We sell to makers of flexible LED lighting who run their web from roll to roll, and who still place parts on it with slow general-purpose machines.
We need an SMT pick and place machine built for this web.

1. Volume: 60 machines a year.
2. Web: 140 to 250 mm wide, at least 0.5 mm thick, of any length. It passes at 980 mm above the floor, with a free loop before and after our machine. It carries parallel strips, cut apart later, each 4, 5, 6, 8, 10, 12, 16, 20 or 24 mm wide.
3. Rate: 100,000 parts an hour while placing on 16 mm strips.
4. Parts: from 3014 packages (3.0 x 1.4 mm) up to 1 g and 3 mm high, placed within 0.1 mm. Reels are ordered so that no part needs turning.
5. Stock: at least 40 tapes loaded at any strip width; 8 mm tape, 180 mm reels with 13 mm bores.
6. Space: 3.5 x 3.5 m of floor and 2.2 m of height, with everything opened or swung out.
7. Mass: 1,600 kg, for customers' lifting gear.
8. Supply: 220 V, 50 Hz, single phase, 5 kW; air at 0.5 to 0.8 MPa. Rooms are at 5 to 40 °C.
9. Safety: distances to ISO 13857 and ISO 13855. Operators reload reels by hand during a shift.
10. Operation: two monitors with VESA 100 mounts, which turn toward the operator.
11. Cost: US$60,000 to build, tape feeding included.
12. Maker: a mid-sized machinery firm with assembly, machining, painting, printing, sheet-metal and welding shops. Within a day's drive are suppliers for boards, castings, extrusions, forgings, heat treatment, mouldings, motion parts and stampings.

---

## What 100,000 parts an hour asks

That is 28 parts a second. If parts travel one by one, no head is fast enough, so I pick and place whole rows. The strips lie side by side, so a row across the web puts one part on each of many strips.

Two heads with 15 nozzles each place 30 parts a cycle, and the cycle may last 30 x 3,600 / 100,000 = 1.08 s. Two heads with 5 nozzles would have 0.36 s. The two crossings between tape and web alone take 0.51 s.

Strip widths fall into three families. Nozzles at 16 mm pitch serve strips of 4, 8 and 16; 20 mm serves 5, 10 and 20; 24 mm serves 6, 12 and 24. Within 240 mm that gives 15, 13 or 11 nozzles, and 29 different stations in all. The head slide and the feeder banks share these stations, so a row of parts always matches the row of nozzles.

## Who moves which way

The heads travel across the web on two fixed beams. Feeder banks stand on both sides of the web, 380 mm off its middle. The move along the web must come from the beams or from the conveyor.

| Choice | Taken | Rejected | Why |
|---|---|---|---|
| Move along the web | conveyor slides 310 mm | beams slide | the beams' front walls alone weigh 2 x 56 kg (1.4 x 0.278 x 0.024 m of iron, less the milled grooves); the conveyor weighs about 60 kg |
| Head drive | linear motor | 20 mm ball screw | 2 m/s on a 20 mm lead is 6,000 rpm; a screw 1.2 m long whirls near 1,800 |
| Table drive | ball screw | linear motor | steps are short, and the screw costs less |
| Beam | iron casting | weldment | 120 like beams a year repay one pattern |

The sliding conveyor has a price: its end rollers travel with it, and the web's free loops must take that up.

## Forces on each axis

**Heads.** Each weighs about 17 kg. At 30 m/s² it needs 510 N; the motor peaks at 675 N. Four ramps of 0.067 s in 1.08 s average 510 x √(0.267/1.08) = 254 N, against 315 N continuous. Size 20 guide blocks are rated at 17.8 kN each. The thrust runs along the beam into two steel supports. Taken as a plain 23 x 100 mm post, 465 mm high with half the thrust, each sways 0.02 mm during a ramp. The frame tube below it, 624 mm long, takes these 255 N at 530 mm above its axis. Taken alone and free to turn at its ends, it tilts the post by another 0.013 mm at the beam; with 5 mm walls instead of 3 it would be 0.008. If a drive cuts out at 2 m/s, the head brings 34 J to a 40 J absorber.

**Lifts.** A row of about 3 kg, raised at 20 m/s², needs 3 x (20 + 9.8) = 89 N; pressing it down against its 15 nozzle springs takes at most 45 N. A 200 W servo on a 10 mm lead gives 2π x 0.64 x 0.9 / 0.01 = 360 N continuously and 1,080 N at peak, which leaves force for its own rotor and screw. Its brake holds the row when power is cut.

**Table.** With its rotor it acts like 75 kg. A 17 mm step at 10 m/s² takes 0.08 s and 750 N. The 750 W servo gives about 675 N continuously and 2,000 N at peak, so the step hides within a head's crossing.

**Belt.** Belt and web drag with about 3 x 9.8 x 0.3 = 9 N. The geared servo's 11 N m pulls 290 N at the roller.

## Holding web and parts

A plain belt carries the web over a flat bed. Before the rows come down, a 1 mm blade on each side closes 3 mm over the web's edge. Each blade rides on two air slides, which together pull 235 N at 0.5 MPa. Blades and edge guides slide in 65 mm by hand, for webs down to 120 mm.

Each nozzle rides on a bought ball spline, which cannot turn, and gives 3 mm against its spring. A 3014 package is 1.4 mm wide, so the tip's bore is 1 mm.

## One reference from floor to feeder

Feeder, beam and table must agree within hundredths. The welded frame is 100 mm box tube with two spines 200 mm high, all with 3 mm walls; walls of 5 mm would bring the machine to about 1,760 kg, 160 over the limit. An M5 thread has under four turns in 3 mm, so flow drilling first draws the wall into collars 6 mm deep. The frame carries two datum plates and a table bed. Their seats and dowel holes are cut after stress relief, in one set-up. Dowels then tie banks, supports and beams together.

| Pieces | Material | Process | What it asks of the shape |
|---|---|---|---|
| Frame | S235 box tube | sawn, flow-drilled, welded | square ends, vents in closed tubes, room between threads for their collars |
| Datum plates, table bed | S235 plate | laser-cut, welded, milled | stock on the seats |
| Beams | cast iron | sand-cast, milled | draft, ribs, open back, 3 mm stock |
| Saddles, slides, holders, banks | 6061-T6 | milled | few set-ups |
| Conveyor side rails | 6061-T6 | sawn from flat bar, drilled | through holes, to serve both sides |
| Guide strips, blades | stainless 304 | laser-cut | flat |
| Nozzle tips | stainless 420 | turned, hardened | all features round |
| Covers | DC01 sheet | laser-cut, folded or rolled, painted | bend reliefs |
| Toothed-belt guards | PA12 | printed from powder | open on one side |
| Clear bay guards | polycarbonate | routed | rounded inner corners |

Feeders, servos, guides, ball screws, valves, cameras, light curtains and monitors are bought.

## Open ends, and hands at the reels

Web and tapes pass through the end portals, where the reels hang. A light curtain over the whole opening would be blocked by conveyor and frame. So fixed guards shut the lower part, with slots for web and tapes, and a curtain covers the rest up to the lintel. A hand at 2 m/s moves 180 mm in the estimated 0.09 s stopping time; the heads run at least 308 mm behind the curtain's beams. Coded switches watch the hoods.

## Leads, assembly and service

Each head's cables and hoses run in an energy chain behind its beam. Two smaller chains serve the conveyor: one for the belt servo and sensors, one for the clamps' air.

Assembly goes frame, cabinet, table, conveyor, banks and feeders, beams, heads, panels, portals, hoods, consoles. The conveyor is built on a bench, because the endless belt must slip over it before the second side rail closes it. Both hoods lift on gas springs to reach heads and feeders. The base's side panels come off to open the cabinet.

## Check against the brief

| Target | Verdict |
|---|---|
| Web 140 to 250 mm | Sets from 120 to 250. Hold on narrow webs to be tested: at 140 the blade stands 76 mm out at the web's edge, and a 0.5 mm web lifts it 0.3 mm, which gives only 0.3 x 3 x 193,000 x (1,220 / 12) / 76³ = 40 N a side |
| Web at 980 mm | Met: the belt's top lies at 979.8, and the feet adjust |
| Nine strip widths | Met by three pitches |
| 100,000 an hour | To be tested. Two crossings of 0.26 s and four lift strokes of 0.09 s make about 0.9 s; nearly 0.2 s is left to settle and to feed the web on |
| Parts up to 1 g | To be tested. At 0.6 bar of suction a tip holds 0.047 N; with friction of 0.3 a 1 g part stands 11 m/s² sideways, so such rows cross more gently. Height is met: a 3 mm part travels at 1,012 mm, 19 above the open clamps' screws |
| Within 0.1 mm | Not met yet for the rows from one bank of each module; to be tested for the others. A row is corrected as a whole, not part by part, and each module's upward camera sees only the rows from one bank. The other bank needs its own, which isn't in the model yet: to bring the whole row over the first camera, a detour of 2 x 0.34 m at 2 m/s takes 0.34 s, more than the cycle has left |
| 40 tapes | Met: 44 at 24 mm pitch, 60 at 16 |
| 3.5 x 3.5 x 2.2 m | Met: 2.95 x 3.03 x 1.87 m, with consoles and table at their furthest, but not yet the end covers |
| 1,600 kg | Met only without the end covers: about 1,562 estimated, 576 of it in frame, datum plates and bed. Walls of 3 mm instead of 5 save about 198 kg: 28.8 m of tube at 5.45 kg, 4.1 m of spine at 8.6 and 1.3 m under the bed at 3.9. That leaves 38 for the covers, for leads and hoses, which aren't weighed yet, and for errors in the estimate, so the mass has to be reckoned again with them |
| 5 kW | To be tested; rated outputs and bought loads add up to 4.6 kW, before motor losses, which may use up the other 0.4. The draw over a whole cycle has to be worked out first, and the drives' limits set to suit |
| Air | Met: the service unit takes 1 MPa, and clamp force, 235 N a side, is reckoned at 0.5 MPa |
| 5 to 40 °C | To be tested in the cabinet; slotted holes let the clear guards grow |
| ISO 13857, 13855 | Stopping time to be tested. Missed at the conveyor's ends, which travel outside the guards, near the hands that reload reels. Each end needs a fixed cover of our own round its whole travel, with a slot for the web; its length has to be worked out to ISO 13857, within the 0.55 m of floor still free, and the web's sag tested where up to 310 mm more of it hangs between roller and slot |
| Monitors | Met: VESA 100, on swinging arms |
| US$60,000 | Not costed; all pieces, with the 60 feeders first, must be priced before release. Served by the screw-driven table, one beam pattern, and two like modules |

Two trade-offs remain. The second module faces the other way, so its polarised parts must be ordered half a turn round on their tape. And I gave up a third of the frame tubes' stiffness for the lifting limit; what is still to be added must keep within it, for a hoist loaded past its rating may drop the machine.

The model below doesn't have the end covers and the second upward camera of each module yet. It can't be released without them.

design.py (build123d, millimetres) builds the pieces and their assembly, and ends with product, the parts list, where each made piece names the folder of its shop programs. Its other words: bodies: what moves as one, the first standing still; joins: how the copies of a body hold; joints: a tree, each at 0 in the pose drawn; stops: copies that meet at the end of a range; loops: pins that close a linkage; couples: gears, screws, belts and cables; springs: their two ends; cables: drawn only; order: each copy with the way it comes from, and how far; show: about six seconds of the product at work; yearly: how many are made in a year; spec: the ratings, loads, sizes and flows of such a product; drives: what moves each axis; tools: tool points with their payload. Part 1 of 7:

FILE: design.py
"""Roll-to-roll LED strip mounter: two modules, each a head with 15 nozzles and two banks of 15 feeders.

x runs along the strip, y across it. The heads travel in y, the conveyor table in x, each nozzle row in z.
Covers are drawn about the machine's centre line, a module's pieces about the middle between the two beams.
"""
import math
from collections import defaultdict
from contextlib import contextmanager
from functools import cache

from build123d import *


X, Y, Z = Vector(1, 0, 0), Vector(0, 1, 0), Vector(0, 0, 1)
CLEAR = {2.5: 2.9, 3: 3.4, 4: 4.5, 5: 5.5, 6: 6.6, 8: 9, 10: 11}  # ISO 273, medium
SPOT = {3: 6.5, 4: 8, 5: 10, 6: 11, 8: 15, 10: 18}  # counterbores for ISO 4762 heads
CLINCH = {3: (4.2, 6.3, 1.5), 4: (5.4, 7.9, 2), 5: (6.4, 8.7, 2)}  # self-clinching nuts: hole, body, height
LEAD_IN, DOWEL = 0.5, 8
SLOT_PLAY = 2.5  # long rows of screws stand in slots
DOWEL_OVER = 0.015  # ISO 8734 pins are ground to m6, and stand tight in reamed H7 holes
PITCH = {2.5: 0.45, 3: 0.5, 4: 0.7, 5: 0.8, 6: 1, 8: 1.25, 10: 1.5, 12: 1.75, 24: 3}


def both(value, about=0):
    return about - value, about + value


def row(pitch, count, about=0):
    return tuple(about + pitch * (k - (count - 1) / 2) for k in range(count))


def grid(xs, ys, zs):
    """Every point of the given x, y and z values; each is one number or several."""
    xs, ys, zs = ((v if isinstance(v, (tuple, list)) else (v,)) for v in (xs, ys, zs))
    return [Vector(x, y, z) for x in xs for y in ys for z in zs]


# ---- Base
END, SIDE = 1035, 955  # half the base's length and width
BASE_LOW, BASE_TOP = 130, 655
PANEL, SKIN = 1.5, 2  # sheet of the plain panels; sheet that is welded or tapped
TUBE, TUBE_WALL, TUBE_R = 100, 3, 6  # frame
TUBE_COLLAR = (8, 6)  # flow drilling draws the wall into a collar for each M5 thread: its diameter, and the thread's length
TUBE_BACK = 2  # open tube ends stand back from the panels' bends
POST_X, POST_Y = END - PANEL - TUBE / 2, SIDE - PANEL - TUBE / 2  # middle of the outer tubes
FLOOR_Z = BASE_LOW + TUBE
LEG = BASE_TOP - BASE_LOW - 2 * TUBE
SPINE_Y, SPINE_HIGH = 180, 200
SPINE_SIDE, SPINE_TOP = SPINE_Y + TUBE / 2, BASE_TOP - TUBE + SPINE_HIGH
CROSS = POST_Y - SPINE_Y - TUBE  # cross tubes between spine and side
LONG = 2 * POST_X - TUBE
FOOT_X, FOOT_Y, FOOT_INNER_Y = 960, 880, 160
FOOT_D, FOOT_STEM, FOOT_PLATE, FOOT_PLATE_T = 105, 24, 140, 15
NEAR_DEPTH, FAR_DEPTH = 175, 100  # the two portals
MID_X = (FAR_DEPTH - NEAR_DEPTH) / 2  # middle of the hoods and of the gantry
BAY = 2 * END - NEAR_DEPTH - FAR_DEPTH
CROSS_FROM_MID = (*both(110), *both(560))  # clear of the datum plates' tapped and reamed holes
CROSS_X = tuple(MID_X + x for x in CROSS_FROM_MID)
DATUM_HALF, DATUM_SIDE, DATUM_T = 680, 715, 15
DATUM_Z, SEAT_DEEP = BASE_TOP + DATUM_T, 1  # seats are milled so deep after welding
PLUG_WELDS = grid(CROSS_FROM_MID, (300, 500), SEAT_DEEP)
BEARER_X, BEARER_HIGH, BEARER_LONG = (-680, -260, 180, 600), 50, 330
BED_X, BED_HALF, BED_T = (-775, 880), 200, 15  # it ends over 100 short of the belt servo's path, the gap for a hand of ISO 13854
BED_Z = SPINE_TOP + BEARER_HIGH + BED_T

# ---- Base panels
SEAM_X, SEAM = 995, 2  # where the side panel meets the end panel's wrapped corner
SIDE_SCREW_X, SIDE_SCREW_Z = row(390, 6), (148, 634)
TUBE_CAP_T = 6
SIDE_LIP_X = (80, 880)
PORT_MID = 150
PORT_X, PORT_W, PORT_Z = both(560, PORT_MID), 105, (238, 442)  # windows on the computers' fronts
PULL_X, PULL_Z, PULL_W, PULL_H = both(390, PORT_MID), 316, 135, 98  # flush lifting handles
RISER_HALF, RIM = 235, 40
WRAP_SCREW_Z = (290, 520)
RIM_SCREWS = grid(END - RIM / 2, (300, 760), BASE_TOP)
RISER_SCREWS = grid(END - RIM / 2, (*both(8, -205), *both(8, 205)), SPINE_TOP)
DECK_SCREWS = grid(FOOT_X, (340, 720), BASE_TOP)
FLOOR_SCREWS = grid(FOOT_X, (300, 560), FLOOR_Z)
DOOR_HALF, DOOR_Z = 180, (245, 573)
DOOR_SCREWS = grid(END, both(160), (275, 535))
FAN, FAN_Y, FAN_Z, FAN_HOLES = 92, both(64), 447, 82.5
RECESS_Y, RECESS_Z, RECESS_DEEP = (-825, -600), (236, 485), 90

# ---- Upper housing
ROOF_Z, WAIST, KNEE_Z, SHOULDER_Z = 1550, 1080, 790, 1195
CROWN, CROWN_R, ROOF_EDGE = (1028, 1456), 440, 778  # the rolled quarter: its tangents' meeting point, radius and upper end
OPENING_Y, OPENING_Z = 830, 1330
CAP_Y = 750  # ground seam between a portal's side bands and its top
PORTAL_FOOT_X, PORTAL_FOOT_Y, PORTAL_FOOT_T = 790, (862, 920), 6
PORTAL_BOLTS = grid((808, 838), both(14, sum(PORTAL_FOOT_Y) / 2), BASE_TOP)
SILL_Z, SILL_SCREW_X, SILL_SCREW_Y = 696, row(380, 5), 936
SLOPE = (WAIST - SIDE) / (KNEE_Z - BASE_TOP)
SILL_LAP = 12  # it rises so far behind the black panel
SILL_SEAM, SILL_TOP = ((SIDE + SLOPE * (z - BASE_TOP), z) for z in (SILL_Z, SILL_Z + SILL_LAP))
FLANGE = 25
WING_SCREWS = [(WAIST - 15, z) for z in (840, 990, 1140)]  # black panels to portals
ROOF_HALF, ROOF_LIP = 500, 40
ROOF_SCREWS = [(y, ROOF_Z - 24) for y in row(280, 4)]
HOOD_GAP, HOOD_SEAL = 2.5, (12, 3)  # it shuts on a rubber strip
HOOD_HALF = BAY / 2 - HOOD_GAP
WINDOW_X, WINDOW_ANGLES, WINDOW_T, WINDOW_LAP = (60, 800), (17, 66), 3, 15
WINDOW_SPAN = (WINDOW_ANGLES[0] - 2, WINDOW_ANGLES[1] + 2)
RIB_T, RIB_IN, RIB_DEEP = 5, 6, 36
HINGE_X, HINGE_LONG, HINGE_LEAF = row(700, 3), 80, 6
HINGE_Y, HINGE_Z = ROOF_HALF + HINGE_LEAF + 0.5, ROOF_Z - 2
HINGE_SCREW_X, HINGE_SCREW_Z, HINGE_SCREW_Y, HINGE_FLAP = both(25), ROOF_Z - 24, ROOF_HALF - 16, 4
STRUT_FOOT, STRUT_HEAD = (575, 1483), (860, 1470)  # gas spring pins (y, z)
STRUT_OPEN, STRUT_STROKE, STRUT_EYE = 365, 150, 8
HANDLE_SPAN, HANDLE_ANGLE = 220, 13.3
GUARD_Z, GUARD_SWITCH, GUARD_MAGNET = 1260, ((964, 1008), (976, 996), 21), ((1012, 1057), (1031, 1051), 11)  # each: its ends and its screws in y, its depth
STOP_X, STOP_Y, PANEL_HOLE = 980, 710, 22.3  # 22 mm buttons, IEC 60947-5-1
TOWER_Y, TOWER_HOLES = -290, 25
BUTTON_PLATE, BUTTON_Z, BUTTON_PITCH = (64, 215), 1062, 45
BARRIER_X, BARRIER_Z = 970, 1305  # one in each portal
CURTAIN_Y, CURTAIN_Z, CURTAIN, CURTAIN_EAR = 866, (993, 1323), (15, 26), 3  # behind each portal, from the fixed guards to the lintel
CURTAIN_SCREW_Z = (CURTAIN_Z[0] - 8, CURTAIN_Z[1] + 8)
LINER_SCREW_X, LINER_SCREW_Z = (880, 1005), (993, 1137)

# ---- Consoles
PIVOT_X, PIVOT_Y, BRACKET_Z, BRACKET_W = (1070, 1130), 1000, ((960, 1075), (986, 1030)), (50, 56)  # near, far
BRACKET_BOLTS = [grid(END, both(16), zs) for zs in ((975, 1045), (996, 1020))]
DOUBLER_Z, DOUBLER_T = (930, 1100), 6
ARMS, ARM_W, ARM_T, SWIVEL_WASHER = (385, 90), 50, 25, 2
ARM_HEADINGS, SCREEN_HEADINGS = (-76, 21), (-33, -40)
SWIVEL, ARM_MIDS, SCREEN_MIDS = 45, (30, 0), (-35, 45)  # half the swing, and its middle from each heading
SWIVEL_R, PIN_IN, PIN_GROOVE = 20, 16, 7  # stop pins
PIVOT_D, PIVOT_IN, PIVOT_HEAD, PIVOT_NECK, POST_LOCK_Z = 20, 32, (28, 3), (17, 7), 14  # pivot pins, and the groove that a set screw bears in
BRACKET_PINS = [heading + mid for heading, mid in zip(ARM_HEADINGS, ARM_MIDS)]
POST_PINS = [180 + arm - screen - mid for arm, screen, mid in zip(ARM_HEADINGS, SCREEN_HEADINGS, SCREEN_MIDS)]
POST, POST_HIGH = 56, 33
TRAY_T, TRAY_BACK, TRAY_KINK, TRAY_DROP = 4, -60, 36, 20
TRAY_Z = [top + ARM_T + 2 * SWIVEL_WASHER + POST_HIGH + TRAY_T for _, top in BRACKET_Z]
TRAY_W, TRAY_FRONT, KEYBOARD, KEYBOARD_Y, MOUSE, MOUSE_Y = 450, 170, (120, 320), -50, (96, 56), 165
MONITOR, MONITOR_FACE, MONITOR_BACK, VESA = (480, 285), 32, -22, 100
MONITOR_RISE, MONITOR_SET = 162, (13, -12)  # above the tray; each is set to its height in slots
TILT_X, TILT_PLATE, TILT_RANGE, TILTS = -40, 3, 15, (0, 12)  # how far a monitor can lean back, and how far each does
CONSOLE_LEAD_Z, SPARE_Y, SPARE_Z, GROMMET_HOLE = 1140, OPENING_Y + 40, (860, 1180), 16

# ---- Profile rails, size 20 and miniature 15: rail, seat, block
RAIL_W, RAIL_PITCH, RAIL_STACK, RAIL_SEAT, RAIL_SEAT_W, RAIL_FOOT = 20, 60, 30, 2, 24, 9
BLOCK_SCREWS = (36, 32)
MINI_PITCH, MINI_STACK, MINI_FOOT, MINI_SCREWS = 40, 16, 5.5, 25
STOP_T, STOP_W, STOP_HIGH, STOP_BOLT = 20, 50, 45, 18
BUFFER_Z, BUFFER_D, BUFFER_LONG, BUFFER_THREAD, BUFFER_STUD = 30, 30, 30, 8, 20
LIMIT_HOLES, LIMIT_HIGH = 13, 26
ABSORBER_D, ABSORBER_LONG, ABSORBER_STROKE, ABSORBER_CAP, ABSORBER_NUT = 20, 95, 25, 8, 8
ANVIL, ANVIL_BOLT, ANVIL_SINK, ANVIL_AXIS = (30, 58, 55), 19, 9, 35.5  # the block that holds an absorber

# ---- Table: the conveyor slides along the strip
TABLE_RANGE = (-10, 300)
SADDLE_X, SADDLE_LONG = (-560, 440), 60
TABLE_RAIL_Y, TABLE_RAIL_LONG, TABLE_RAIL_HOLES = 95, 420, 7
TABLE_SEATS = [(side * (TABLE_RAIL_Y + RAIL_W / 2 - RAIL_SEAT_W), side * (TABLE_RAIL_Y + RAIL_W / 2)) for side in (-1, 1)]
TABLE_RAIL_X = tuple(x + sum(TABLE_RANGE) / 2 for x in SADDLE_X)
SADDLE_Z, SADDLE_TOP, SADDLE_BOLT_X, SADDLE_BOLT_Z = BED_Z - RAIL_SEAT + RAIL_STACK, 893, both(18), 920
SCREW_Z, SCREW_X, TABLE_LEAD = 855, (-680, -200), 20  # ball screw 20 x 20, its two shoulders
TABLE_NUT_SCREWS = grid(0, both(21.65), both(12.5))
NIP = 0.2  # a pair of bearings stands so far out of its seat, and its cap clamps the outer rings
PILLOW_T, PILLOW_BOLT_Y, PILLOW_SCREWS = 22 - NIP, 31, grid(0, both(16), both(16))
PILLOW_X = (SCREW_X[0] + 4 - PILLOW_T / 2, SCREW_X[1] - 4 + PILLOW_T / 2)
PILLOW_DOWEL_Y = both(16)
MOUNT_T, MOUNT_SEAT, MOUNT_EAR, MOUNT_BOLT_Y, MOUNT_DOWEL_Y = 18, 7, 17, both(54), both(67)
MOUNT_X, MOUNT_Z = BED_X[0] + MOUNT_T / 2, BED_Z - MOUNT_SEAT
DRIVE_SEATS = [(both(MOUNT_T / 2 + 2, MOUNT_X), MOUNT_SEAT)] + [(both(12, x), SEAT_DEEP) for x in PILLOW_X]
TABLE_STOP_Y, TABLE_LIMIT_Y = (45, -45), 136  # the rear stop stands clear of the servo chain, the front one of the leads that enter it
TABLE_STOP_X = tuple(SADDLE_X[1] + end + way * (SADDLE_LONG / 2 + BUFFER_LONG + STOP_T / 2) for end, way in zip(TABLE_RANGE, (-1, 1)))
TABLE_LIMIT_X = tuple(SADDLE_X[1] + end + way * 25 for end, way in zip(TABLE_RANGE, (-1, 1)))
BED_WINDOWS = (((-150, 20), both(60)), ((326, 364), (-146, -110)))
YELLOW, YELLOW_Y, YELLOW_HALF, YELLOW_BOLT_X, PLUG_RIM = (40, 80, 4), 180, 990, row(360, 5, 120), 5
YELLOW_ENDS = (YELLOW_HALF, BED_X[1] - PLUG_RIM)  # front, rear; the rear one ends with the bed
SERVO_CHAIN, SERVO_CHAIN_R, SERVO_CHAIN_BEND, SERVO_CHAIN_FIXED = (50, 20), 63, 110, 300  # on its side on the bed
ROD_X, ROD_Z, ROD_D, SOCKET_HOLES = 965, 860, 12, 14  # reel rods, for a reel's 13 mm bore
ROD_POST, ROD_POST_Z, ROD_POST_SCREWS = (40, 6), (670, 885), grid(both(10), 0, (690, 730))

# ---- Conveyor
ROLLER_X, ROLLER_Z, ROLLER_D, ROLLER_HALF = (-1165, 1205), 940, 76, 127
CONVEYOR_MID = sum(ROLLER_X) / 2
BELT_W, BELT_T = 256, 1.8  # its top runs 0.2 under the guide strips, and the thinnest strip is 0.5
TRACK_Y, TRACK_T, TRACK_HIGH, TRACK_SHORT = 130, 12, 80, 150  # side rails: inner face, size, and how far they end short of the rollers
TRACK_OUT, TRACK_TOP = TRACK_Y + TRACK_T, ROLLER_Z + TRACK_HIGH / 2
NOSE_LONG, NOSE_T = 230, 25
NOSE_OUT = TRACK_Y + NOSE_T
NOSE_BOLTS = grid((-210, -170), NOSE_OUT, both(22))  # from the roller's axis
NOSE_DOWEL_X, NOSE_ADJUST = (-215, -162), 12  # a close slot rides on them, and keeps the roller's height
TIE_SLOT, TIE_SLOT_Z = (22, 4), 946
TIE_SLOT_X = [CONVEYOR_MID + way * x for way in (-1, 1) for x in row(113, 3, 725)]
JACK_X, JACK_BOLT_Z = -NOSE_LONG - 22, both(14)
GUIDE_SCREW_X, GUIDE_SCREW_Y, STRIP_WAY, GUIDE_T = (-220, -146, -40), 148.5, 251, 3  # a strip of 250 passes
CROSSBAR_X, CROSSBAR, CROSSBAR_BOLT_Z, SLIDER_T = row(430, 5, CONVEYOR_MID), (20, 30), (949, 965), 6
SLIDER_Z, SLIDER_SCREW_Y = ROLLER_Z + ROLLER_D / 2, both(90)
BELT_MOTOR = Vector(-156, 0, -117)  # from the drive roller's axis: 195 between the pulleys
HANGER_T, HANGER_BOLTS, GEARBOX_PILOT, GEARBOX_CIRCLE = 8, [*grid(-112, NOSE_OUT, both(18)), Vector(-72, NOSE_OUT, 18)], 50, 70
GUARD_SCREWS = [Vector(-43, 0, 18), BELT_MOTOR - X * 39]
NOSE_COVER, NOSE_COVER_SCREWS = (158, 62), [*grid((-134, -52), NOSE_OUT, -18), Vector(-93, NOSE_OUT, 23)]
WIDTH_SET = 65  # clamp blades and edge guides slide in so far, for strips from 250 down to 120 wide
EDGE_GUIDE_X, EDGE_GUIDE_LONG, EDGE_GUIDE_SCREW_X = (-845, 465), 80, both(22)
CLAMP_X, CLAMP_Y, BLADE_T, CLAMP_BAR, CLAMP_STROKE = (-800, 420), 122, 1, (16, 20), 5
CLAMP_LONG, CLAMP_BAR_Z, SLIDE_SCREW_X = CLAMP_X[1] - CLAMP_X[0], (-CLAMP_BAR[1], 0), both(9)  # from the blade's underside
BLADE_SCREW_X, BLADE_SCREW_Y, STRAP = row(230, 6), 151, (14, 3)
CYLINDER_X, CYLINDER_Y, CYLINDER_TOP, CYLINDER_BOLTS = both(440, -190), TRACK_OUT + 13, 947, grid(both(15), 0, -25)
TABLE_CHAIN_Y, TABLE_CHAIN_Z, TABLE_CHAIN, TABLE_CHAIN_BEND = -218, (769, 805), (26, 14), 1145
TABLE_CHAIN_ENDS = (1060, 500)  # fixed, moving
TABLE_ARM_BOLTS = grid(both(12), 0, 945)
SLEEVE = 1

# ---- Gantry, about the middle between the beams
BEAM_Z, BEAM_HALF, BEAM_SPAN, BEAM_BACK, BEAM_SEAT = 1135, 700, (-108, 170), 220, 340  # its lower and upper edge, from the motor's middle
BEAM_FACE, BEAM_WALL, BEAM_FRONT_WALL, BEAM_DRAFT, BEAM_CELLS, BEAM_CELL = BEAM_SEAT + RAIL_SEAT, 13, 24, 1.2, 6, 192
BEAM_CLAMPS = grid(0, both(2.5 * BEAM_CELL), both(48))  # they hold it on the mill
BEAM_RAIL_Z, BEAM_RAIL_LONG, BEAM_RAIL_HOLES = both(68), 1220, 21
MAGNET_LONG, MAGNET_W, MAGNET_T, MAGNET_SCREWS = 1056, 80, 10, grid(0, row(192, 6), both(34))
BEAM_GROOVES = [(RAIL_SEAT + MAGNET_T, both(MAGNET_W / 2 + 2))] + [(RAIL_SEAT, (z - RAIL_W / 2, z - RAIL_W / 2 + RAIL_SEAT_W)) for z in BEAM_RAIL_Z]  # each rail stands on its lower flank
COIL_LONG, AIR_GAP, COIL_SCREWS = 194, 0.6, grid(0, row(60, 3), both(25))
SCALE_Z, LIMIT_Z, LIMIT_Y, BEAM_STOP_Z = 97, -96, row(520, 3), 70
SUPPORT_Y, SUPPORT_W, SUPPORT_T, SUPPORT_HEEL, SUPPORT_WEB, SUPPORT_STOCK = 640, 100, 23, 30, 15, 2
SUPPORT_FOOT_BOLTS, SUPPORT_BOLTS, SUPPORT_DOWEL_Y = grid((45, 175), both(31), 0), grid(0, both(31), both(88)), 35
SUPPORT_FOOT_DOWELS = grid((45, 190), 0, 0)
CABLE_WAY_X, CABLE_WAY_Y = (235, 335), (430, 560)
TROUGH_Y, TROUGH_Z, TROUGH_T, TROUGH_SCREWS = (295, 790), 1132, 3, grid(0, row(120, 3, 435), BEAM_SPAN[1] - 7)
CHAIN_X, CHAIN, CHAIN_R, CHAIN_FIXED_Y, CHAIN_BEND_Y = 90, (100, 40), 100, 315, 760  # long enough for the head's travel and the absorber's stroke

# ---- Feeder banks
# Nozzles and feeders are set to one of three pitches: 15 of them at 16 for strips of 4, 8 or 16; 13 at 20 for 5, 10 or 20
NOZZLES, NOZZLE_PITCHES, NOZZLE_X, LAST_STATION, STATION_STEP = 15, (16, 20, 24), 430, 120, 4
LANES = row(NOZZLE_PITCHES[0], NOZZLES)
STATIONS = sorted({y for pitch in NOZZLE_PITCHES for y in row(pitch, NOZZLES) if abs(y) <= LAST_STATION})
STATION_RUNS = list(zip(*[[y for y in STATIONS if y + step not in STATIONS] for step in both(STATION_STEP)]))  # first and last of those that lie one step apart
GROOVE_W, GROOVE_DEEP, TONGUE_PLAY, TONGUE_RELIEF = 2.5, 2, 0.04, 0.4  # a groove at each station takes the tongue of a holder or feeder
BANK_Y, BANK_HALF, BANK_X, BANK_Z = 380, 130, (405, 685), (865, 890)
FENCE_T, FENCE_TOP, FENCE_PIN, FENCE_PIN_Z, FENCE_PLUG_Z, FENCE_BOLTS = 15, 960, 2.5, 946, 915, grid(0, row(100, 3), 875)
STAND_X, STAND_T, STAND_HALF, STAND_FOOT = (450, 640), 25, 85, (120, 20)
STAND_FOOT_Y, STAND_BOLT_Y, STAND_DOWEL_Y = both(106), both(66), both(33)
DATUM_SEATS = [(both(DATUM_HALF), both(SUPPORT_W / 2 + 2, SUPPORT_Y))] + [(both(STAND_T / 2 + 2, end * x), (SPINE_SIDE, DATUM_SIDE)) for x in STAND_X for end in (-1, 1)]
DATUM_DOWELS = [Vector(end * p.X, p.Y, 0) for end in (-1, 1) for p in [*grid(STAND_X[0], [BANK_Y + y for y in STAND_DOWEL_Y], 0), *[p + Y * SUPPORT_Y for p in SUPPORT_FOOT_DOWELS]]]
LATCH_X, LATCH_NOTCH = 655, (6, 6)
APRON_SCREWS, BACKPLANE_SCREWS = grid(BANK_X[1], row(100, 3), 874), grid(0, row(122, 3), (897, 933))
BANK_CAMERA_Z, CAMERA_HOLES = 877, both(20)

# ---- Head, about the nozzle row's middle
HEAD_POSE, HEAD_TRAVEL = BANK_Y, 440  # each stands over a bank; past its limit sensor a head has 55 to brake in before it meets the absorber
CARRIAGE_X, CARRIAGE_T, CARRIAGE_HALF, CARRIAGE_Z = BEAM_SEAT + RAIL_STACK, 15, 135, (1032, 1305)
CARRIAGE_FACE, CARRIAGE_BLOCK_Y = CARRIAGE_X + CARRIAGE_T, both(90)
CHEEK_T, CHEEK_BOLT_Z, HEAD_CAMERA_Z = 8, (1095, 1165, 1280), 1105
GUARD_BAR, GUARD_BARS = (12, 22), [Vector(490, 0, 1167), Vector(494, 0, 1138), Vector(476, 0, 1038)]  # two shield the hoses, one the nozzles
TIE_X, TIE_Z, TIE_WALL, TIE_END = (462, 486), (1060, 1114), 4, 18  # the block that ties the cheeks together
TIE_BOLTS = grid(sum(TIE_X) / 2, 0, both(16, sum(TIE_Z) / 2))
CAMERA_ARM_T, CAMERA_AHEAD = 6, 70
BEAM_STOP_Y = HEAD_TRAVEL + CARRIAGE_HALF + CHEEK_T + ABSORBER_CAP + ABSORBER_STROKE + 1 + ABSORBER_NUT + ANVIL[0] / 2
TOP_T, TOP_FRONT, TOP_BOLT_Y = 10, 452, (-122, -15, 35, 122)
LIFT_RANGE, LIFT_LEAD = (-37, 1), 10
LIFT_RAIL_Y, LIFT_RAIL_Z, LIFT_RAIL_LONG, LIFT_BLOCK_Z = both(90), 1130, 110, 1150
LIFT_X, LIFT_MOTOR_Y, LIFT_PIN = 416, 75, (45, 1125)
LIFT_SENSOR, LIFT_SENSOR_HIGH = (-51, 1175), 13  # it sees the slide while the row is up
LIFT_GUARD_SCREWS, LIFT_GUARD_EAR = grid(LIFT_X, (-29, 110), 0), 3
LIFT_HOUSING, LIFT_HOUSING_SCREWS = (44, 54, 26), grid(both(15), both(21), 0)
SLIDE_X, SLIDE_T, SLIDE_HALF, SLIDE_Z = CARRIAGE_FACE + MINI_STACK, 12, 130, (1040, 1180)
SLIDE_FACE = SLIDE_X + SLIDE_T
NUT_SEAT_T, NUT_SEAT_BOLT_Y, LIFT_NUT_SCREWS = 20, both(33), grid(both(13.4), both(13.4), 0)
TIP_Z, HOLDER_Z, HOLDER_W, HOLDER_SCREW_Z = 1015, (1049, 1090), 15.8, 1063  # with the row down, a key passes under the carriage
TONGUE_Z = (HOLDER_SCREW_Z + 6, HOLDER_Z[1])
SPINDLE_D, SPINDLE_GIVE, SPINDLE_STUD, SPINDLE_BORE, SPLINE_NUT, CAP_HIGH = 6, 3, 6.5, 2, (12, 30), 16
TIP_LONG, TIP_STUD, TIP_BORES = 15, 6.8, (1, 2)
MANIFOLD_X, MANIFOLD_Z, GALLERY_X, GALLERY_Z, OUTLET_X = (452, 482), (1205, 1257), 462, (1229, 1245), 472
VALVE_SCREW_Z, OUTLET_PORT_Z, MANIFOLD_BOLTS = (1237, 1252), 1221, grid(475, 0, (1213, 1249))
VALVE_BOARD, VALVE_BOARD_AT, BOARD_RISE, BOARD_T, BOARD_EDGE = (86, 96), (-86, 1250), 8, 1.6, 5
CHAIN_ARM_Y, CHAIN_ARM_W = -70, 40
MARK_CAMERAS = {1: (-1, 1), 2: (-1,)}  # the sides of each head that carry one; the other two of the five cameras look up at the parts

# ---- Fixed guards under the light curtains, between the reels and the feeders
GUARD_GAP, GUARD_SLOT, STRIP_SLOT = 4, 16, 18  # round what passes through; for tapes and leads; over the belt, for parts 15 high
GUARD_LOW, TAPE_Z, SERVO_LEAD_Y = BASE_TOP + GUARD_SLOT, 930, 100
YELLOW_TOP, YELLOW_OUT = BED_Z + YELLOW[1], YELLOW_Y + YELLOW[0] / 2
BAY_GUARD_X, BAY_GUARD_T, BAY_GUARD_EDGE, BAY_GUARD_SCREWS = END - NEAR_DEPTH, 8, 852, grid(0, 842, row(140, 3, 825))
ENTRY_X, ENTRY_HALF, ENTRY_TOP = 869, 848, 1352  # its inner face: a feeder draws back 20 inside it, and a reel of 180 (IEC 60286-3) turns outside
ENTRY_WINDOW, ENTRY_CURTAIN_Y = (both(812), (1070, OPENING_Z)), 828
BED_GUARD_T, BED_GUARD_HALF, BED_GUARD_SCREWS = 3, 148, grid(BED_X[1], row(120, 3), -BED_T / 2)
CLEAT, CLEAT_T = (56, 24, 52), 4
CLEAT_FEET, CLEAT_SCREWS = grid((-48, -30), 0, 0), grid(0, 0, (22, 42))
CLEAT_ENDS = ((BAY_GUARD_X - BAY_GUARD_T, 1), (-ENTRY_X, -1))  # each: its x, and the way to its guard
WASHER = (4.3, 9, 0.8)  # ISO 7089 M4

# ---- Electrical cabinet
FLOOR_Y, FLOOR_HALF = (SPINE_SIDE + 5, POST_Y - TUBE / 2 - 4), 975
FLOOR_LIP_X = (TUBE / 2 + 5, LONG / 2 - 5)
COMPUTER, COMPUTER_Y, COMPUTER_SCREWS = (96, 300, 200), -935, grid(both(56), (120, 270), 0)
PUMP_AT, PUMP_FEET, PUMP_RISE = (170, -570), grid(both(100), both(60), 0), 15
BACKPLATE_Y, BACKPLATE_HALF, BACKPLATE_TOP, BACKPLATE_FOOT_X = 330, 820, 545, row(500, 4)
DRIVE_X, DRIVE_Z, DRIVE_HOLES = row(90, 6, 60), 400, 84
SUPPLY_AT, SUPPLY_HOLES = (-300, 418), 112
DIN_AT, DIN_LONG, EARTH_AT, FRAME_EARTH_Z = (-595, 420), 440, (-770, 330), 470
PASSAGE_X, PASSAGE_Z, PASSAGE = (-320, 700), 269, (180, 46)
PORTAL_WAY_Y, PORTAL_WAY_Z, PORTAL_WAY, WAY_R = 894, 730, (72, 60), 12
MOTION_BOARD, MOTION_BOARD_AT = (160, 100), (520, 420)


# ======== Features

def block(xs, ys, zs, mode=Mode.ADD):
    """A box between two values of x, y and z."""
    with Locations(tuple(sum(pair) / 2 for pair in (xs, ys, zs))):
        Box(*(abs(b - a) for a, b in (xs, ys, zs)), mode=mode)


def facing(point, way):
    return Plane(origin=point, z_dir=way).location


def boss(points, way, d, high, mode=Mode.ADD):
    """Cylinders that stand on the points and rise along way."""
    with Locations(*[facing(p, way) for p in points]):
        Cylinder(d / 2, high, align=(Align.CENTER, Align.CENTER, Align.MIN), mode=mode)


def drill(points, way, d, deep):
    """Holes whose mouths lie at the points and look along way. A tapped hole has its thread's major diameter."""
    boss(points, -way, d, deep, Mode.SUBTRACT)


def clear(points, way, thread, deep, sunk=0):
    """Clearance holes for a screw, counterbored if its head is sunk."""
    drill(points, way, CLEAR[thread], deep)
    if sunk:
        drill(points, way, SPOT[thread], sunk)


def countersink(points, way, thread, deep):
    drill(points, way, CLEAR[thread], deep)
    with Locations(*[facing(p, -way) for p in points]):  # ISO 10642 head
        Cone(1.12 * thread, CLEAR[thread] / 2, 1.12 * thread - CLEAR[thread] / 2, align=(Align.CENTER, Align.CENTER, Align.MIN), mode=Mode.SUBTRACT)


def clinch_holes(nuts, thick=SKIN):
    """Each of nuts is a thread, the points where they sit on the sheet, and the way out there."""
    for thread, points, way in nuts:
        drill(points, way, CLINCH[thread][0], thick)


def bearing_seat(point, way, d, deep):
    """Bored, with a lead-in."""
    drill([point], way, d, deep)
    with Locations(facing(point, -way)):
        Cone(d / 2 + LEAD_IN, d / 2, LEAD_IN, align=(Align.CENTER, Align.CENTER, Align.MIN), mode=Mode.SUBTRACT)


def shifted(points, by):
    return [Vector(p) + by for p in points]


def course(points):
    """Lines through (u, v) or (u, v, radius), with a tangent arc at each point that has a radius."""
    edges, last = [], Vector(*points[0][:2])
    for a, b, c in zip(points, points[1:], points[2:]):
        corner, radius = Vector(*b[:2]), b[2] if len(b) > 2 else 0
        back, on = ((Vector(*p[:2]) - corner).normalized() for p in (a, c))
        reach = radius / math.tan(math.radians(back.get_angle(on)) / 2)
        edges.append(Edge.make_line(last, corner + back * reach))
        last = corner + on * reach
        if radius:
            edges.append(Edge.make_tangent_arc(corner + back * reach, -back, last))
    return edges + [Edge.make_line(last, Vector(*points[-1][:2]))]


def outline(*points):
    """A face inside a closed run of (u, v) and (u, v, radius); the first corner is sharp."""
    return upward(Face(Wire(course([*points, points[0]]))))


def upward(face):
    return face if face.normal_at().Z > 0 else -face


def beside(points, gap):
    """The same run of points, gap to its left; radii stay concentric."""
    spots = [Vector(*p[:2]) for p in points]
    lefts = [Z.cross(b - a).normalized() for a, b in zip(spots, spots[1:])]
    out = []
    for k, (point, spot) in enumerate(zip(points, spots)):
        a, b = lefts[max(k - 1, 0)], lefts[min(k, len(lefts) - 1)]
        to = spot + (a + b) * (gap / (1 + a.dot(b)))
        out.append((to.X, to.Y, *(r - math.copysign(gap, a.cross(b).Z * gap) for r in point[2:])))
    return out


def with_bends(points, thick, inside=None):
    """Gives each corner without a radius the brake's: inside, or one thickness, for sheet that lies to the left."""
    out = [points[0]]
    for a, b, c in zip(points, points[1:], points[2:]):
        left = (b[0] - a[0]) * (c[1] - b[1]) - (b[1] - a[1]) * (c[0] - b[0]) > 0
        out.append(b if len(b) > 2 else (*b, (inside or thick) + thick * left))
    return out + [points[-1]]


def bent(points, thick, inside=None):
    """The section of bent sheet: one face runs through the points, the metal lies to their left."""
    near = with_bends(points, thick, inside)
    far = beside(near, thick)
    ends = [Edge.make_line(near[k][:2], far[k][:2]) for k in (0, -1)]
    return upward(Face(Wire(course(near) + course(far) + ends)))


def prism(section, axis, span, mode=Mode.ADD):
    """Extrudes a section along X (drawn in y, z), Y (drawn in x, z) or Z (drawn in x, y) between two values."""
    plane = {"X": Plane.YZ.offset(min(span)), "Y": Plane.XZ.offset(-max(span)), "Z": Plane.XY.offset(min(span))}[axis]
    extrude(plane * section, amount=abs(span[1] - span[0]), dir=plane.z_dir, mode=mode)


def pad(us, vs, radius):
    """A rectangle with round corners between two values each way."""
    (u0, u1), (v0, v1) = sorted(us), sorted(vs)
    wire = Wire(course([((u0 + u1) / 2, v0), (u1, v0, radius), (u1, v1, radius), (u0, v1, radius), (u0, v0, radius), ((u0 + u1) / 2, v0)]))
    return upward(Face(wire))


def cable_way(size, at=(0, 0), grow=0):
    return pad(both(size[0] / 2 + grow, at[0]), both(size[1] / 2 + grow, at[1]), WAY_R + grow)


def slots(points, way, along, long, wide, deep):
    """Slots with round ends, long over all."""
    for point in points:
        plane = Plane(origin=point, x_dir=along, z_dir=way)
        with BuildSketch() as slot:
            SlotOverall(long, wide)
        extrude(plane * slot.sketch, amount=deep, dir=-way, mode=Mode.SUBTRACT)


def turned(*profile, mode=Mode.ADD):
    """Revolves (radius, z) about z."""
    revolve(Plane.XZ * outline(*profile), Axis.Z, mode=mode)


def box_tube(wide, high, wall, radius, span):
    """Hollow section along x, EN 10219."""
    prism(pad(both(wide / 2), both(high / 2), radius), "X", span)
    prism(pad(both(wide / 2 - wall), both(high / 2 - wall), radius - wall), "X", span, Mode.SUBTRACT)


def polar(radius, angle, z=0):
    return Vector(radius * math.cos(math.radians(angle)), radius * math.sin(math.radians(angle)), z)


# ======== Frame: one weldment of box tube. It is stress-relieved at 600 C and blasted before its seats are milled.

def frame_tube(long, high=TUBE):
    box_tube(TUBE, high, TUBE_WALL, TUBE_R, both(long / 2))


def flow_drill(points, way):
    """M5 threads in a frame tube's wall, each with a collar inside."""
    wide, deep = TUBE_COLLAR
    boss(shifted(points, -way), -way, wide, deep - 1)
    drill(points, way, 5, deep)


@cache
def make_bottom_end_tube():
    with BuildPart() as tube:
        frame_tube(2 * (POST_Y - TUBE_BACK) + TUBE)
        drill(grid((*both(FOOT_Y), *both(FOOT_INNER_Y)), POST_X - FOOT_X, -TUBE / 2), -Z, FOOT_STEM + 1, TUBE_WALL)
        flow_drill([(side * p.Y, POST_X - p.X, TUBE / 2) for p in FLOOR_SCREWS for side in (-1, 1)], Z)
    return tube.part


@cache
def make_bottom_long_tube():
    with BuildPart() as tube:
        frame_tube(LONG)
        drill([(0, FOOT_Y - POST_Y, -TUBE / 2)], -Z, FOOT_STEM + 1, TUBE_WALL)  # foot's stem, and vent
        flow_drill(grid(SIDE_SCREW_X[1:-1], TUBE / 2, SIDE_SCREW_Z[0] - BASE_LOW - TUBE / 2), Y)
    return tube.part


@cache
def make_tube_cap():
    """Closes a bottom end tube and takes the side panel's corner screw."""
    half = TUBE / 2 - TUBE_WALL
    with BuildPart() as cap:
        prism(pad(both(half), both(half), TUBE_R - TUBE_WALL), "Y", both(TUBE_CAP_T / 2))
        drill([(SIDE_SCREW_X[-1] - POST_X, TUBE_CAP_T / 2, SIDE_SCREW_Z[0] - BASE_LOW - TUBE / 2)], Y, 5, TUBE_CAP_T)
    return cap.part


def vented_tube(long):
    with BuildPart() as tube:
        frame_tube(long)
        drill([(0, 0, -TUBE / 2)], -Z, 7, TUBE_WALL)
    return tube.part


@cache
def make_cross_tube():
    return vented_tube(CROSS)


@cache
def make_tie_tube():
    return vented_tube(2 * SPINE_Y - TUBE)


@cache
def make_leg():
    with BuildPart() as tube:
        add(vented_tube(LEG))
        flow_drill([(FRAME_EARTH_Z - FLOOR_Z - LEG / 2, 0, -TUBE / 2)], -Z)  # earth screw
    return tube.part


def panel_leg(heights, offset):
    """A leg, x up, tapped on its +z face for a panel at these heights; the holes serve the left and the right."""
    with BuildPart() as tube:
        frame_tube(LEG)
        flow_drill(grid([z - FLOOR_Z - LEG / 2 for z in heights], both(offset), TUBE / 2), Z)
    return tube.part


@cache
def make_corner_leg():
    return panel_leg(WRAP_SCREW_Z, END - RIM / 2 - POST_X)


@cache
def make_door_leg():
    return panel_leg(sorted({p.Z for p in DOOR_SCREWS}), SPINE_Y - DOOR_SCREWS[-1].Y)


def top_side_tube(side):
    with BuildPart() as tube:
        frame_tube(2 * (POST_X - TUBE_BACK) + TUBE)
        flow_drill(grid(SIDE_SCREW_X, side * TUBE / 2, SIDE_SCREW_Z[1] - BASE_TOP + TUBE / 2), Y * side)
        flow_drill(grid([MID_X + x for x in SILL_SCREW_X], side * (SILL_SCREW_Y - POST_Y), TUBE / 2), Z)
        flow_drill([(end * p.X, side * (p.Y - POST_Y), TUBE / 2) for p in PORTAL_BOLTS for end in (-1, 1)], Z)
    return tube.part


@cache
def make_front_top_tube():
    return top_side_tube(-1)


@cache
def make_rear_top_tube():
    return top_side_tube(1)


@cache
def make_top_end_tube():
    with BuildPart() as tube:
        frame_tube(CROSS)
        flow_drill([(p.Y - SPINE_SIDE - CROSS / 2, side * (p.X - POST_X), TUBE / 2) for p in RIM_SCREWS + DECK_SCREWS for side in (-1, 1)], Z)
    return tube.part


@cache
def make_spine():
    with BuildPart() as tube:
        frame_tube(2 * (POST_X - TUBE_BACK) + TUBE, SPINE_HIGH)
        flow_drill([(end * p.X, side * (p.Y - SPINE_Y), SPINE_HIGH / 2) for p in RISER_SCREWS if p.Y > 0 for end in (-1, 1) for side in (-1, 1)], Z)
        flow_drill(shifted(ROD_POST_SCREWS, Vector(ROD_X, TUBE / 2, SPINE_HIGH / 2 - SPINE_TOP)), Y)
    return tube.part


@cache
def make_bed_bearer():
    with BuildPart() as tube:
        frame_tube(BEARER_LONG, BEARER_HIGH)
    return tube.part


@cache
def make_foot_plate():
    with BuildPart() as plate:
        prism(pad(both(FOOT_PLATE / 2), both(FOOT_PLATE / 2), 4), "Z", (-FOOT_PLATE_T, 0))
        drill([(0, 0, 0)], Z, FOOT_STEM, FOOT_PLATE_T)
    return plate.part


@cache
def datum_blank():
    with BuildPart() as plate:
        block(both(DATUM_HALF), (SPINE_SIDE, DATUM_SIDE), (-DATUM_T, SEAT_DEEP))
        for end in (-1, 1):
            prism(pad([end * x for x in CABLE_WAY_X], CABLE_WAY_Y, 15), "Z", both(2 * DATUM_T), Mode.SUBTRACT)
    return plate.part


@cache
def make_datum_plate():
    """Carries two supports and two banks. The seats and dowel holes of both plates are cut in one set-up of the welded frame. Drawn about the gantry's middle."""
    with BuildPart() as plate:
        add(datum_blank())
        drill(PLUG_WELDS, Z, 9, DATUM_T + SEAT_DEEP)
        for xs, ys in DATUM_SEATS:
            block(xs, ys, (0, SEAT_DEEP), Mode.SUBTRACT)
        for end in (-1, 1):
            drill([(end * p.X, SUPPORT_Y + p.Y, 0) for p in SUPPORT_FOOT_BOLTS], Z, 10, DATUM_T)
            drill(grid([end * x for x in STAND_X], [BANK_Y + y for y in STAND_FOOT_Y], 0), Z, 8, DATUM_T)
        drill(DATUM_DOWELS, Z, DOWEL, DATUM_T)  # H7
    return plate.part


@cache
def bed_blank():
    """A tongue runs on under the front yellow beam."""
    (start, end), tongue = BED_X, YELLOW[0] / 2 - YELLOW_Y
    with BuildPart() as bed:
        prism(outline((start, -BED_HALF), (YELLOW_HALF, -BED_HALF), (YELLOW_HALF, tongue), (end, tongue, 10), (end, BED_HALF), (start, BED_HALF)), "Z", (-BED_T, 0))
        for xs, ys in BED_WINDOWS:
            prism(pad(xs, ys, 10), "Z", both(2 * BED_T), Mode.SUBTRACT)
    return bed.part


PILLOW_DOWELS, MOUNT_DOWELS = grid(PILLOW_X, PILLOW_DOWEL_Y, -SEAT_DEEP), grid(MOUNT_X, MOUNT_DOWEL_Y, -MOUNT_SEAT)
SERVO_CHAIN_SCREWS = grid(both(10, SERVO_CHAIN_FIXED), -2 * SERVO_CHAIN_R - SERVO_CHAIN[1] / 2 - 11, 0)


@cache
def make_table_bed():
    """Its top lies on z = 0; the rails stand against the outer flanks of their seats. Pillows and motor mount have seats and dowels from the same set-up."""
    with BuildPart() as bed:
        add(bed_blank())
        for xs, deep in DRIVE_SEATS:
            block(xs, both(BED_HALF), (-deep, 0), Mode.SUBTRACT)
        for side, ys in zip((-1, 1), TABLE_SEATS):
            block(BED_X, ys, (-RAIL_SEAT, 0), Mode.SUBTRACT)
            drill(grid([x + hole for x in TABLE_RAIL_X for hole in row(RAIL_PITCH, TABLE_RAIL_HOLES)], side * TABLE_RAIL_Y, 0), Z, 5, BED_T)
            drill(grid(YELLOW_BOLT_X, side * YELLOW_Y, 0), Z, 8, BED_T)
        drill(grid(PILLOW_X, both(PILLOW_BOLT_Y), 0), Z, 6, BED_T)
        drill([p for x, y in zip(TABLE_STOP_X, TABLE_STOP_Y) for p in grid(x, both(STOP_BOLT, y), 0)], Z, 6, BED_T)
        drill([p for x in TABLE_LIMIT_X for p in grid(both(LIMIT_HOLES, x), TABLE_LIMIT_Y, 0)], Z, 3, 9)
        drill(grid(MOUNT_X, MOUNT_BOLT_Y, 0), Z, 6, BED_T)
        drill(PILLOW_DOWELS, Z, DOWEL, 10)  # H7
        drill(MOUNT_DOWELS, Z, DOWEL, BED_T - MOUNT_SEAT)  # H7
        drill(SERVO_CHAIN_SCREWS, Z, 4, 12)
        drill(BED_GUARD_SCREWS, X, 5, 14)
    return bed.part


# ======== Base panels

@cache
def make_side_panel():
    """Outer face on y = 0, looking to -y."""
    with BuildPart() as panel:
        block(both(SEAM_X - SEAM), (0, PANEL), (BASE_LOW + PANEL, BASE_TOP))
        for side in (-1, 1):  # lips hook under the frame
            prism(bent([(0, BASE_LOW + 10), (0, BASE_LOW - PANEL), (FLANGE, BASE_LOW - PANEL)], PANEL), "X", [side * x for x in SIDE_LIP_X])
        for x in PORT_X:
            prism(pad(both(PORT_W / 2, x), PORT_Z, 2), "Y", (0, PANEL), Mode.SUBTRACT)
        for x in PULL_X:
            prism(pad(both(PULL_W / 2 - 16, x), both(PULL_H / 2 - 12, PULL_Z), 4), "Y", (0, PANEL), Mode.SUBTRACT)
            clear(shifted(pull_screws(), Vector(x, 0, PULL_Z)), -Y, 4, PANEL)
        slots(grid(SIDE_SCREW_X, 0, SIDE_SCREW_Z), -Y, X, CLEAR[5] + SLOT_PLAY, CLEAR[5], PANEL)
    return panel.part


def pull_screws():
    return grid(both(PULL_W / 2 - 7), 0, both(PULL_H / 2 - 12))


@cache
def make_end_panel():
    """Outer face on x = 0; it wraps both corners, and rises in the middle to close the spine."""
    with BuildPart() as panel:
        prism(bent([(SEAM_X - END, -SIDE), (0, -SIDE), (0, SIDE), (SEAM_X - END, SIDE)], PANEL), "Z", (BASE_LOW, BASE_TOP))
        prism(bent([(0, BASE_TOP - 10), (0, SPINE_TOP + PANEL), (-RIM, SPINE_TOP + PANEL)], PANEL), "Y", both(RISER_HALF))
        clear([(p.X - END, p.Y, SPINE_TOP + PANEL) for p in RISER_SCREWS], Z, 5, PANEL)
        for side in (-1, 1):
            rim = [side * y for y in (RISER_HALF + 2, OPENING_Y - 3)]
            block((-PANEL, 0), [side * y for y in (RISER_HALF, OPENING_Y - 1)], (BASE_TOP - 4, BASE_TOP), Mode.SUBTRACT)  # bend reliefs
            prism(bent([(0, BASE_TOP - 10), (0, BASE_TOP + PANEL), (-RIM, BASE_TOP + PANEL)], PANEL), "Y", rim)
            clear([(p.X - END, side * p.Y, BASE_TOP + PANEL) for p in RIM_SCREWS], Z, 5, PANEL)
            clear(grid(-RIM / 2, side * SIDE, WRAP_SCREW_Z), Y * side, 5, PANEL)
        prism(pad(both(DOOR_HALF + SEAM), (DOOR_Z[0] - SEAM, DOOR_Z[1] + SEAM), 4), "X", (-PANEL, 0), Mode.SUBTRACT)
        prism(pad(RECESS_Y, RECESS_Z, 3), "X", (-PANEL, 0), Mode.SUBTRACT)
    return panel.part


def fan_screws():
    return [p for y in FAN_Y for p in grid(0, both(FAN_HOLES / 2, y), both(FAN_HOLES / 2, FAN_Z))]

@cache
def make_end_door():
    with BuildPart() as door:
        prism(pad(both(DOOR_HALF), DOOR_Z, 2), "X", (-PANEL, 0))
        with BuildSketch(Plane.YZ):  # fan grilles: three rings of slots
            with Locations(*[(y, FAN_Z) for y in FAN_Y]):
                for radius in (42, 31, 20):
                    Circle(radius)
                    Circle(radius - 7, mode=Mode.SUBTRACT)
                for angle in both(45):
                    Rectangle(FAN, 4, rotation=angle, mode=Mode.SUBTRACT)
        extrude(amount=-PANEL, mode=Mode.SUBTRACT)
        clear(fan_screws(), X, 4, PANEL)
        clear(shifted(DOOR_SCREWS, X * -END), X, 5, PANEL)
    return door.part


RECESS_MID = Vector(-PANEL - RECESS_DEEP + SKIN, sum(RECESS_Y) / 2, sum(RECESS_Z) / 2)
RECESS_SCREWS = grid(0, both(82), 30)  # from the middle of the recess's back
RECESS_INLET, RECESS_EARTH = Vector(0, 75, -85), Vector(0, 85, 95)
RECESS_NUTS = [(5, shifted(RECESS_SCREWS, X * -SKIN), -X)]


@cache
def make_recess():
    """An open box about the middle of its back, welded behind the end panel."""
    wide, high, deep = RECESS_Y[1] - RECESS_Y[0], RECESS_Z[1] - RECESS_Z[0], RECESS_DEEP - SKIN
    with BuildPart() as box:
        for axis, half, other in (("Z", wide / 2, high / 2), ("Y", high / 2, wide / 2)):
            prism(bent([(deep, half + SKIN), (-SKIN, half + SKIN), (-SKIN, -half - SKIN), (deep, -half - SKIN)], SKIN), axis, both(other - SKIN - 0.5))
        clinch_holes(RECESS_NUTS)
        drill([RECESS_EARTH], X, 5, SKIN)
        drill([RECESS_INLET], X, 20.5, SKIN)
    return box.part


@cache
def make_deck():
    """Floor of the two bays on one side; turned over for the other."""
    (x0, x1), inner, end, notch = both(DATUM_HALF + 6, MID_X), SPINE_SIDE + 6, SEAM_X - SEAM, PORTAL_FOOT_X - 4
    with BuildPart() as deck:
        prism(outline((-end, inner), (x0, inner), (x0, DATUM_SIDE + 6, 4), (x1, DATUM_SIDE + 6, 4), (x1, inner), (end, inner), (end, OPENING_Y - 2), (notch, OPENING_Y - 2, 2),
                      (notch, POST_Y), (-notch, POST_Y), (-notch, OPENING_Y - 2, 2), (-end, OPENING_Y - 2)), "Z", both(PANEL / 2))
        clear([(end * p.X, p.Y, PANEL / 2) for p in DECK_SCREWS for end in (-1, 1)], Z, 5, PANEL)
    return deck.part


# ======== Portals, side panels, roof and hoods

FLANK = with_bends([(SIDE, BASE_TOP), (WAIST, KNEE_Z), (WAIST, SHOULDER_Z), (*CROWN, CROWN_R), (ROOF_EDGE, ROOF_Z), (CAP_Y, ROOF_Z)], SKIN)


def portal_face():
    half = [(OPENING_Y, OPENING_Z, SKIN), (OPENING_Y, BASE_TOP), *FLANK[:-1]]
    points = half[1:] + [(-p[0], *p[1:]) for p in reversed(half)] + half[:1]
    prism(outline(*points), "X", (-SKIN, 0))


SPARE_HOLES, LEAD_HOLES = grid(0, -SPARE_Y, SPARE_Z) + grid(0, SPARE_Y, SPARE_Z[1]), grid(0, both(PIVOT_Y), CONSOLE_LEAD_Z)
BACK_NUTS = [(5, [(0, side * y, z) for y, z in WING_SCREWS for side in (-1, 1)] + [(0, y, z) for y, z in ROOF_SCREWS], X)]
EXIT_NUTS = [(4, grid(0, both(CURTAIN_Y), CURTAIN_SCREW_Z) + [(0, side * p.Y, p.Z) for p in BAY_GUARD_SCREWS for side in (-1, 1)], X)]
SWITCH_NUTS = [(4, [(0, side * y, GUARD_Z) for y in GUARD_SWITCH[1] for side in (-1, 1)], X)]


@cache
def make_console_face():
    with BuildPart() as face:
        portal_face()
        clear([(0, p.Y + y, p.Z) for bolts, y in zip(BRACKET_BOLTS, both(PIVOT_Y)) for p in bolts], X, 6, SKIN)
        drill(SPARE_HOLES + LEAD_HOLES, X, GROMMET_HOLE, SKIN)
    return face.part


@cache
def make_console_doubler():
    """Behind a console's bracket, from the portal's liner to its band."""
    with BuildPart() as plate:
        block((-DOUBLER_T, 0), (OPENING_Y + SKIN - PIVOT_Y, WAIST - SKIN - PIVOT_Y), DOUBLER_Z)
        for bolts in BRACKET_BOLTS:
            clear(shifted(bolts, X * -END), X, 6, DOUBLER_T)
    return plate.part


@cache
def make_plain_face():
    with BuildPart() as face:
        portal_face()
    return face.part


@cache
def make_portal_back():
    """The inner wall of either portal; it looks to -x."""
    with BuildPart() as face:
        portal_face()
        for side in (-1, 1):
            block((-SKIN, 0), (side * (PORTAL_FOOT_Y[0] - 0.5), side * (PORTAL_FOOT_Y[1] + 0.5)), (BASE_TOP, BASE_TOP + PORTAL_FOOT_T), Mode.SUBTRACT)
            for ys, zs in (((885, 1035), (920, 1160)), ((650, 790), (1400, 1505)), ((220, 360), (1400, 1505))):  # hand holes
                prism(pad([side * y for y in ys], zs, 15), "X", (-SKIN, 0), Mode.SUBTRACT)
            prism(cable_way(PORTAL_WAY, (side * PORTAL_WAY_Y, PORTAL_WAY_Z)), "X", (-SKIN, 0), Mode.SUBTRACT)
            drill([(0, side * STRUT_FOOT[0], STRUT_FOOT[1])], X, 8.2, SKIN)
        clinch_holes(BACK_NUTS + EXIT_NUTS + SWITCH_NUTS)
    return face.part


def portal_band(depth):
    prism(bent(FLANK, SKIN), "X", both(depth / 2 - SKIN))


@cache
def make_wide_band():
    with BuildPart() as band:
        portal_band(NEAR_DEPTH)
    return band.part


def button_plate_screws():
    return grid(both(BUTTON_PLATE[0] / 2 - 7), 0, both(BUTTON_PLATE[1] / 2 - 8))


BAND_NUTS = [(4, shifted(button_plate_screws(), Vector(0, WAIST - SKIN, BUTTON_Z)), -Y)]


@cache
def make_narrow_band():
    with BuildPart() as band:
        portal_band(FAR_DEPTH)
        prism(pad(both(18), both(88, BUTTON_Z), 4), "Y", (WAIST - SKIN, WAIST), Mode.SUBTRACT)
        clinch_holes(BAND_NUTS)
    return band.part


@cache
def make_button_plate():
    """Its back lies on y = 0."""
    with BuildPart() as plate:
        prism(pad(both(BUTTON_PLATE[0] / 2), both(BUTTON_PLATE[1] / 2), 3), "Y", (0, SKIN))
        drill(grid(0, SKIN, row(BUTTON_PITCH, 4)), Y, PANEL_HOLE, SKIN)
        clear(shifted(button_plate_screws(), Y * SKIN), Y, 4, SKIN)
    return plate.part


def portal_cap(depth):
    """The flat top of a portal; the portal's outer face lies on x = 0."""
    block((SKIN - depth, -SKIN), both(CAP_Y), (-SKIN, 0))
    drill(grid(STOP_X - END, both(STOP_Y), 0), Z, PANEL_HOLE, SKIN)


def tower_screws():
    return grid(both(TOWER_HOLES), both(TOWER_HOLES), 0)


TOWER_NUTS = [(4, shifted(tower_screws(), Vector(STOP_X - END, TOWER_Y, -SKIN)), -Z)]


@cache
def make_wide_cap():
    with BuildPart() as cap:
        portal_cap(NEAR_DEPTH)
        drill([(STOP_X - END, TOWER_Y, 0)], Z, 14, SKIN)
        clinch_holes(TOWER_NUTS)
    return cap.part


@cache
def make_narrow_cap():
    with BuildPart() as cap:
        portal_cap(FAR_DEPTH)
    return cap.part


def portal_liner(depth):
    prism(bent([(-OPENING_Y, BASE_TOP), (-OPENING_Y, OPENING_Z), (OPENING_Y, OPENING_Z), (OPENING_Y, BASE_TOP)], SKIN), "X", (SKIN - depth, -SKIN))
    clinch_holes(SOCKET_NUTS + BARRIER_NUTS)
    for side in (-1, 1):
        drill([(BARRIER_X - END, side * OPENING_Y, BARRIER_Z - 9)], Y * -side, 7, SKIN)


SOCKET_NUTS = [(4, grid(ROD_X - END, side * (OPENING_Y + SKIN), both(SOCKET_HOLES, ROD_Z)), Y * side) for side in (-1, 1)]
BARRIER_NUTS = [(3, grid(both(10, BARRIER_X - END), side * (OPENING_Y + SKIN), BARRIER_Z), Y * side) for side in (-1, 1)]
LINER_NUTS = [(4, grid([x - END for x in LINER_SCREW_X], side * (OPENING_Y + SKIN), LINER_SCREW_Z), Y * side) for side in (-1, 1)]


@cache
def make_wide_liner():
    with BuildPart() as liner:
        portal_liner(NEAR_DEPTH)
        clinch_holes(LINER_NUTS)
    return liner.part


@cache
def make_narrow_liner():
    with BuildPart() as liner:
        portal_liner(FAR_DEPTH)
    return liner.part


@cache
def make_portal_foot():
    half = (PORTAL_FOOT_Y[1] - PORTAL_FOOT_Y[0]) / 2
    with BuildPart() as foot:
        block((PORTAL_FOOT_X - END, -SKIN), both(half), (0, PORTAL_FOOT_T))
        clear([(p.X - END, p.Y - sum(PORTAL_FOOT_Y) / 2, PORTAL_FOOT_T) for p in PORTAL_BOLTS], Z, 5, PORTAL_FOOT_T)
    return foot.part


@cache
def make_strut_boss():
    """Welded into a portal's back for the gas spring's pin."""
    high = RIB_IN + RIB_T
    with BuildPart() as stud:
        turned((0, -SKIN), (4, -SKIN), (4, 0), (8, 0), (8, high - 0.5), (7.5, high), (0, high))
        drill([(0, 0, high)], Z, 5, high + SKIN)
    return stud.part


@cache
def make_sill():
    back = SKIN * math.hypot(1, SLOPE)
    with BuildPart() as sill:
        prism(bent([(SILL_SCREW_Y - 12, BASE_TOP), (SIDE - back, BASE_TOP), (SILL_TOP[0] - back, SILL_TOP[1])], PANEL), "X", both(BAY / 2 - 1))
        clear(grid(SILL_SCREW_X, SILL_SCREW_Y, BASE_TOP + PANEL), Z, 5, PANEL)
    return sill.part


WING_TOP = SHOULDER_Z - 3


@cache
def make_black_panel():
    with BuildPart() as panel:
        prism(bent([SILL_SEAM, (WAIST, KNEE_Z), (WAIST, WING_TOP), (WAIST - FLANGE, WING_TOP)], SKIN), "X", both(BAY / 2 - 2 * SKIN - 0.5))
        prism(bent([(BAY / 2, WAIST - 28), (BAY / 2, WAIST), (-BAY / 2, WAIST), (-BAY / 2, WAIST - 28)], SKIN), "Z", (KNEE_Z + 25, WING_TOP - 27))
        for side in (-1, 1):
            clear([(side * BAY / 2, y, z) for y, z in WING_SCREWS], X * side, 5, SKIN)
    return panel.part


def hinge_screws(y, z=HINGE_SCREW_Z):
    return grid([x + dx for x in HINGE_X for dx in HINGE_SCREW_X], y, z)


ROOF_NUTS = [(5, hinge_screws(both(HINGE_SCREW_Y), ROOF_Z - SKIN), -Z)]


@cache
def make_roof():
    low = ROOF_Z - ROOF_LIP
    with BuildPart() as roof:
        prism(bent([(ROOF_HALF, low), (ROOF_HALF, ROOF_Z), (-ROOF_HALF, ROOF_Z), (-ROOF_HALF, low)], SKIN), "X", both(BAY / 2 - 2 * SKIN - 0.5))
        prism(bent([(BAY / 2, low), (BAY / 2, ROOF_Z), (-BAY / 2, ROOF_Z), (-BAY / 2, low)], SKIN), "Y", both(ROOF_HALF - 2 * SKIN - 0.5))
        for side in (-1, 1):
            clear([(side * BAY / 2, y, z) for y, z in ROOF_SCREWS], X * side, 5, SKIN)
        clinch_holes(ROOF_NUTS)
    return roof.part


HOOD_BACK = 2 * HINGE_Y - ROOF_HALF
HOOD_LIP_Z = WING_TOP + HOOD_SEAL[1]
HOOD = with_bends([(WAIST - FLANGE, HOOD_LIP_Z), (WAIST, HOOD_LIP_Z), (*CROWN, CROWN_R), (ROOF_EDGE, ROOF_Z), (HOOD_BACK, ROOF_Z), (HOOD_BACK, ROOF_Z - ROOF_LIP)], SKIN)
CROWN_CENTRE = course(HOOD[1:4])[1].arc_center
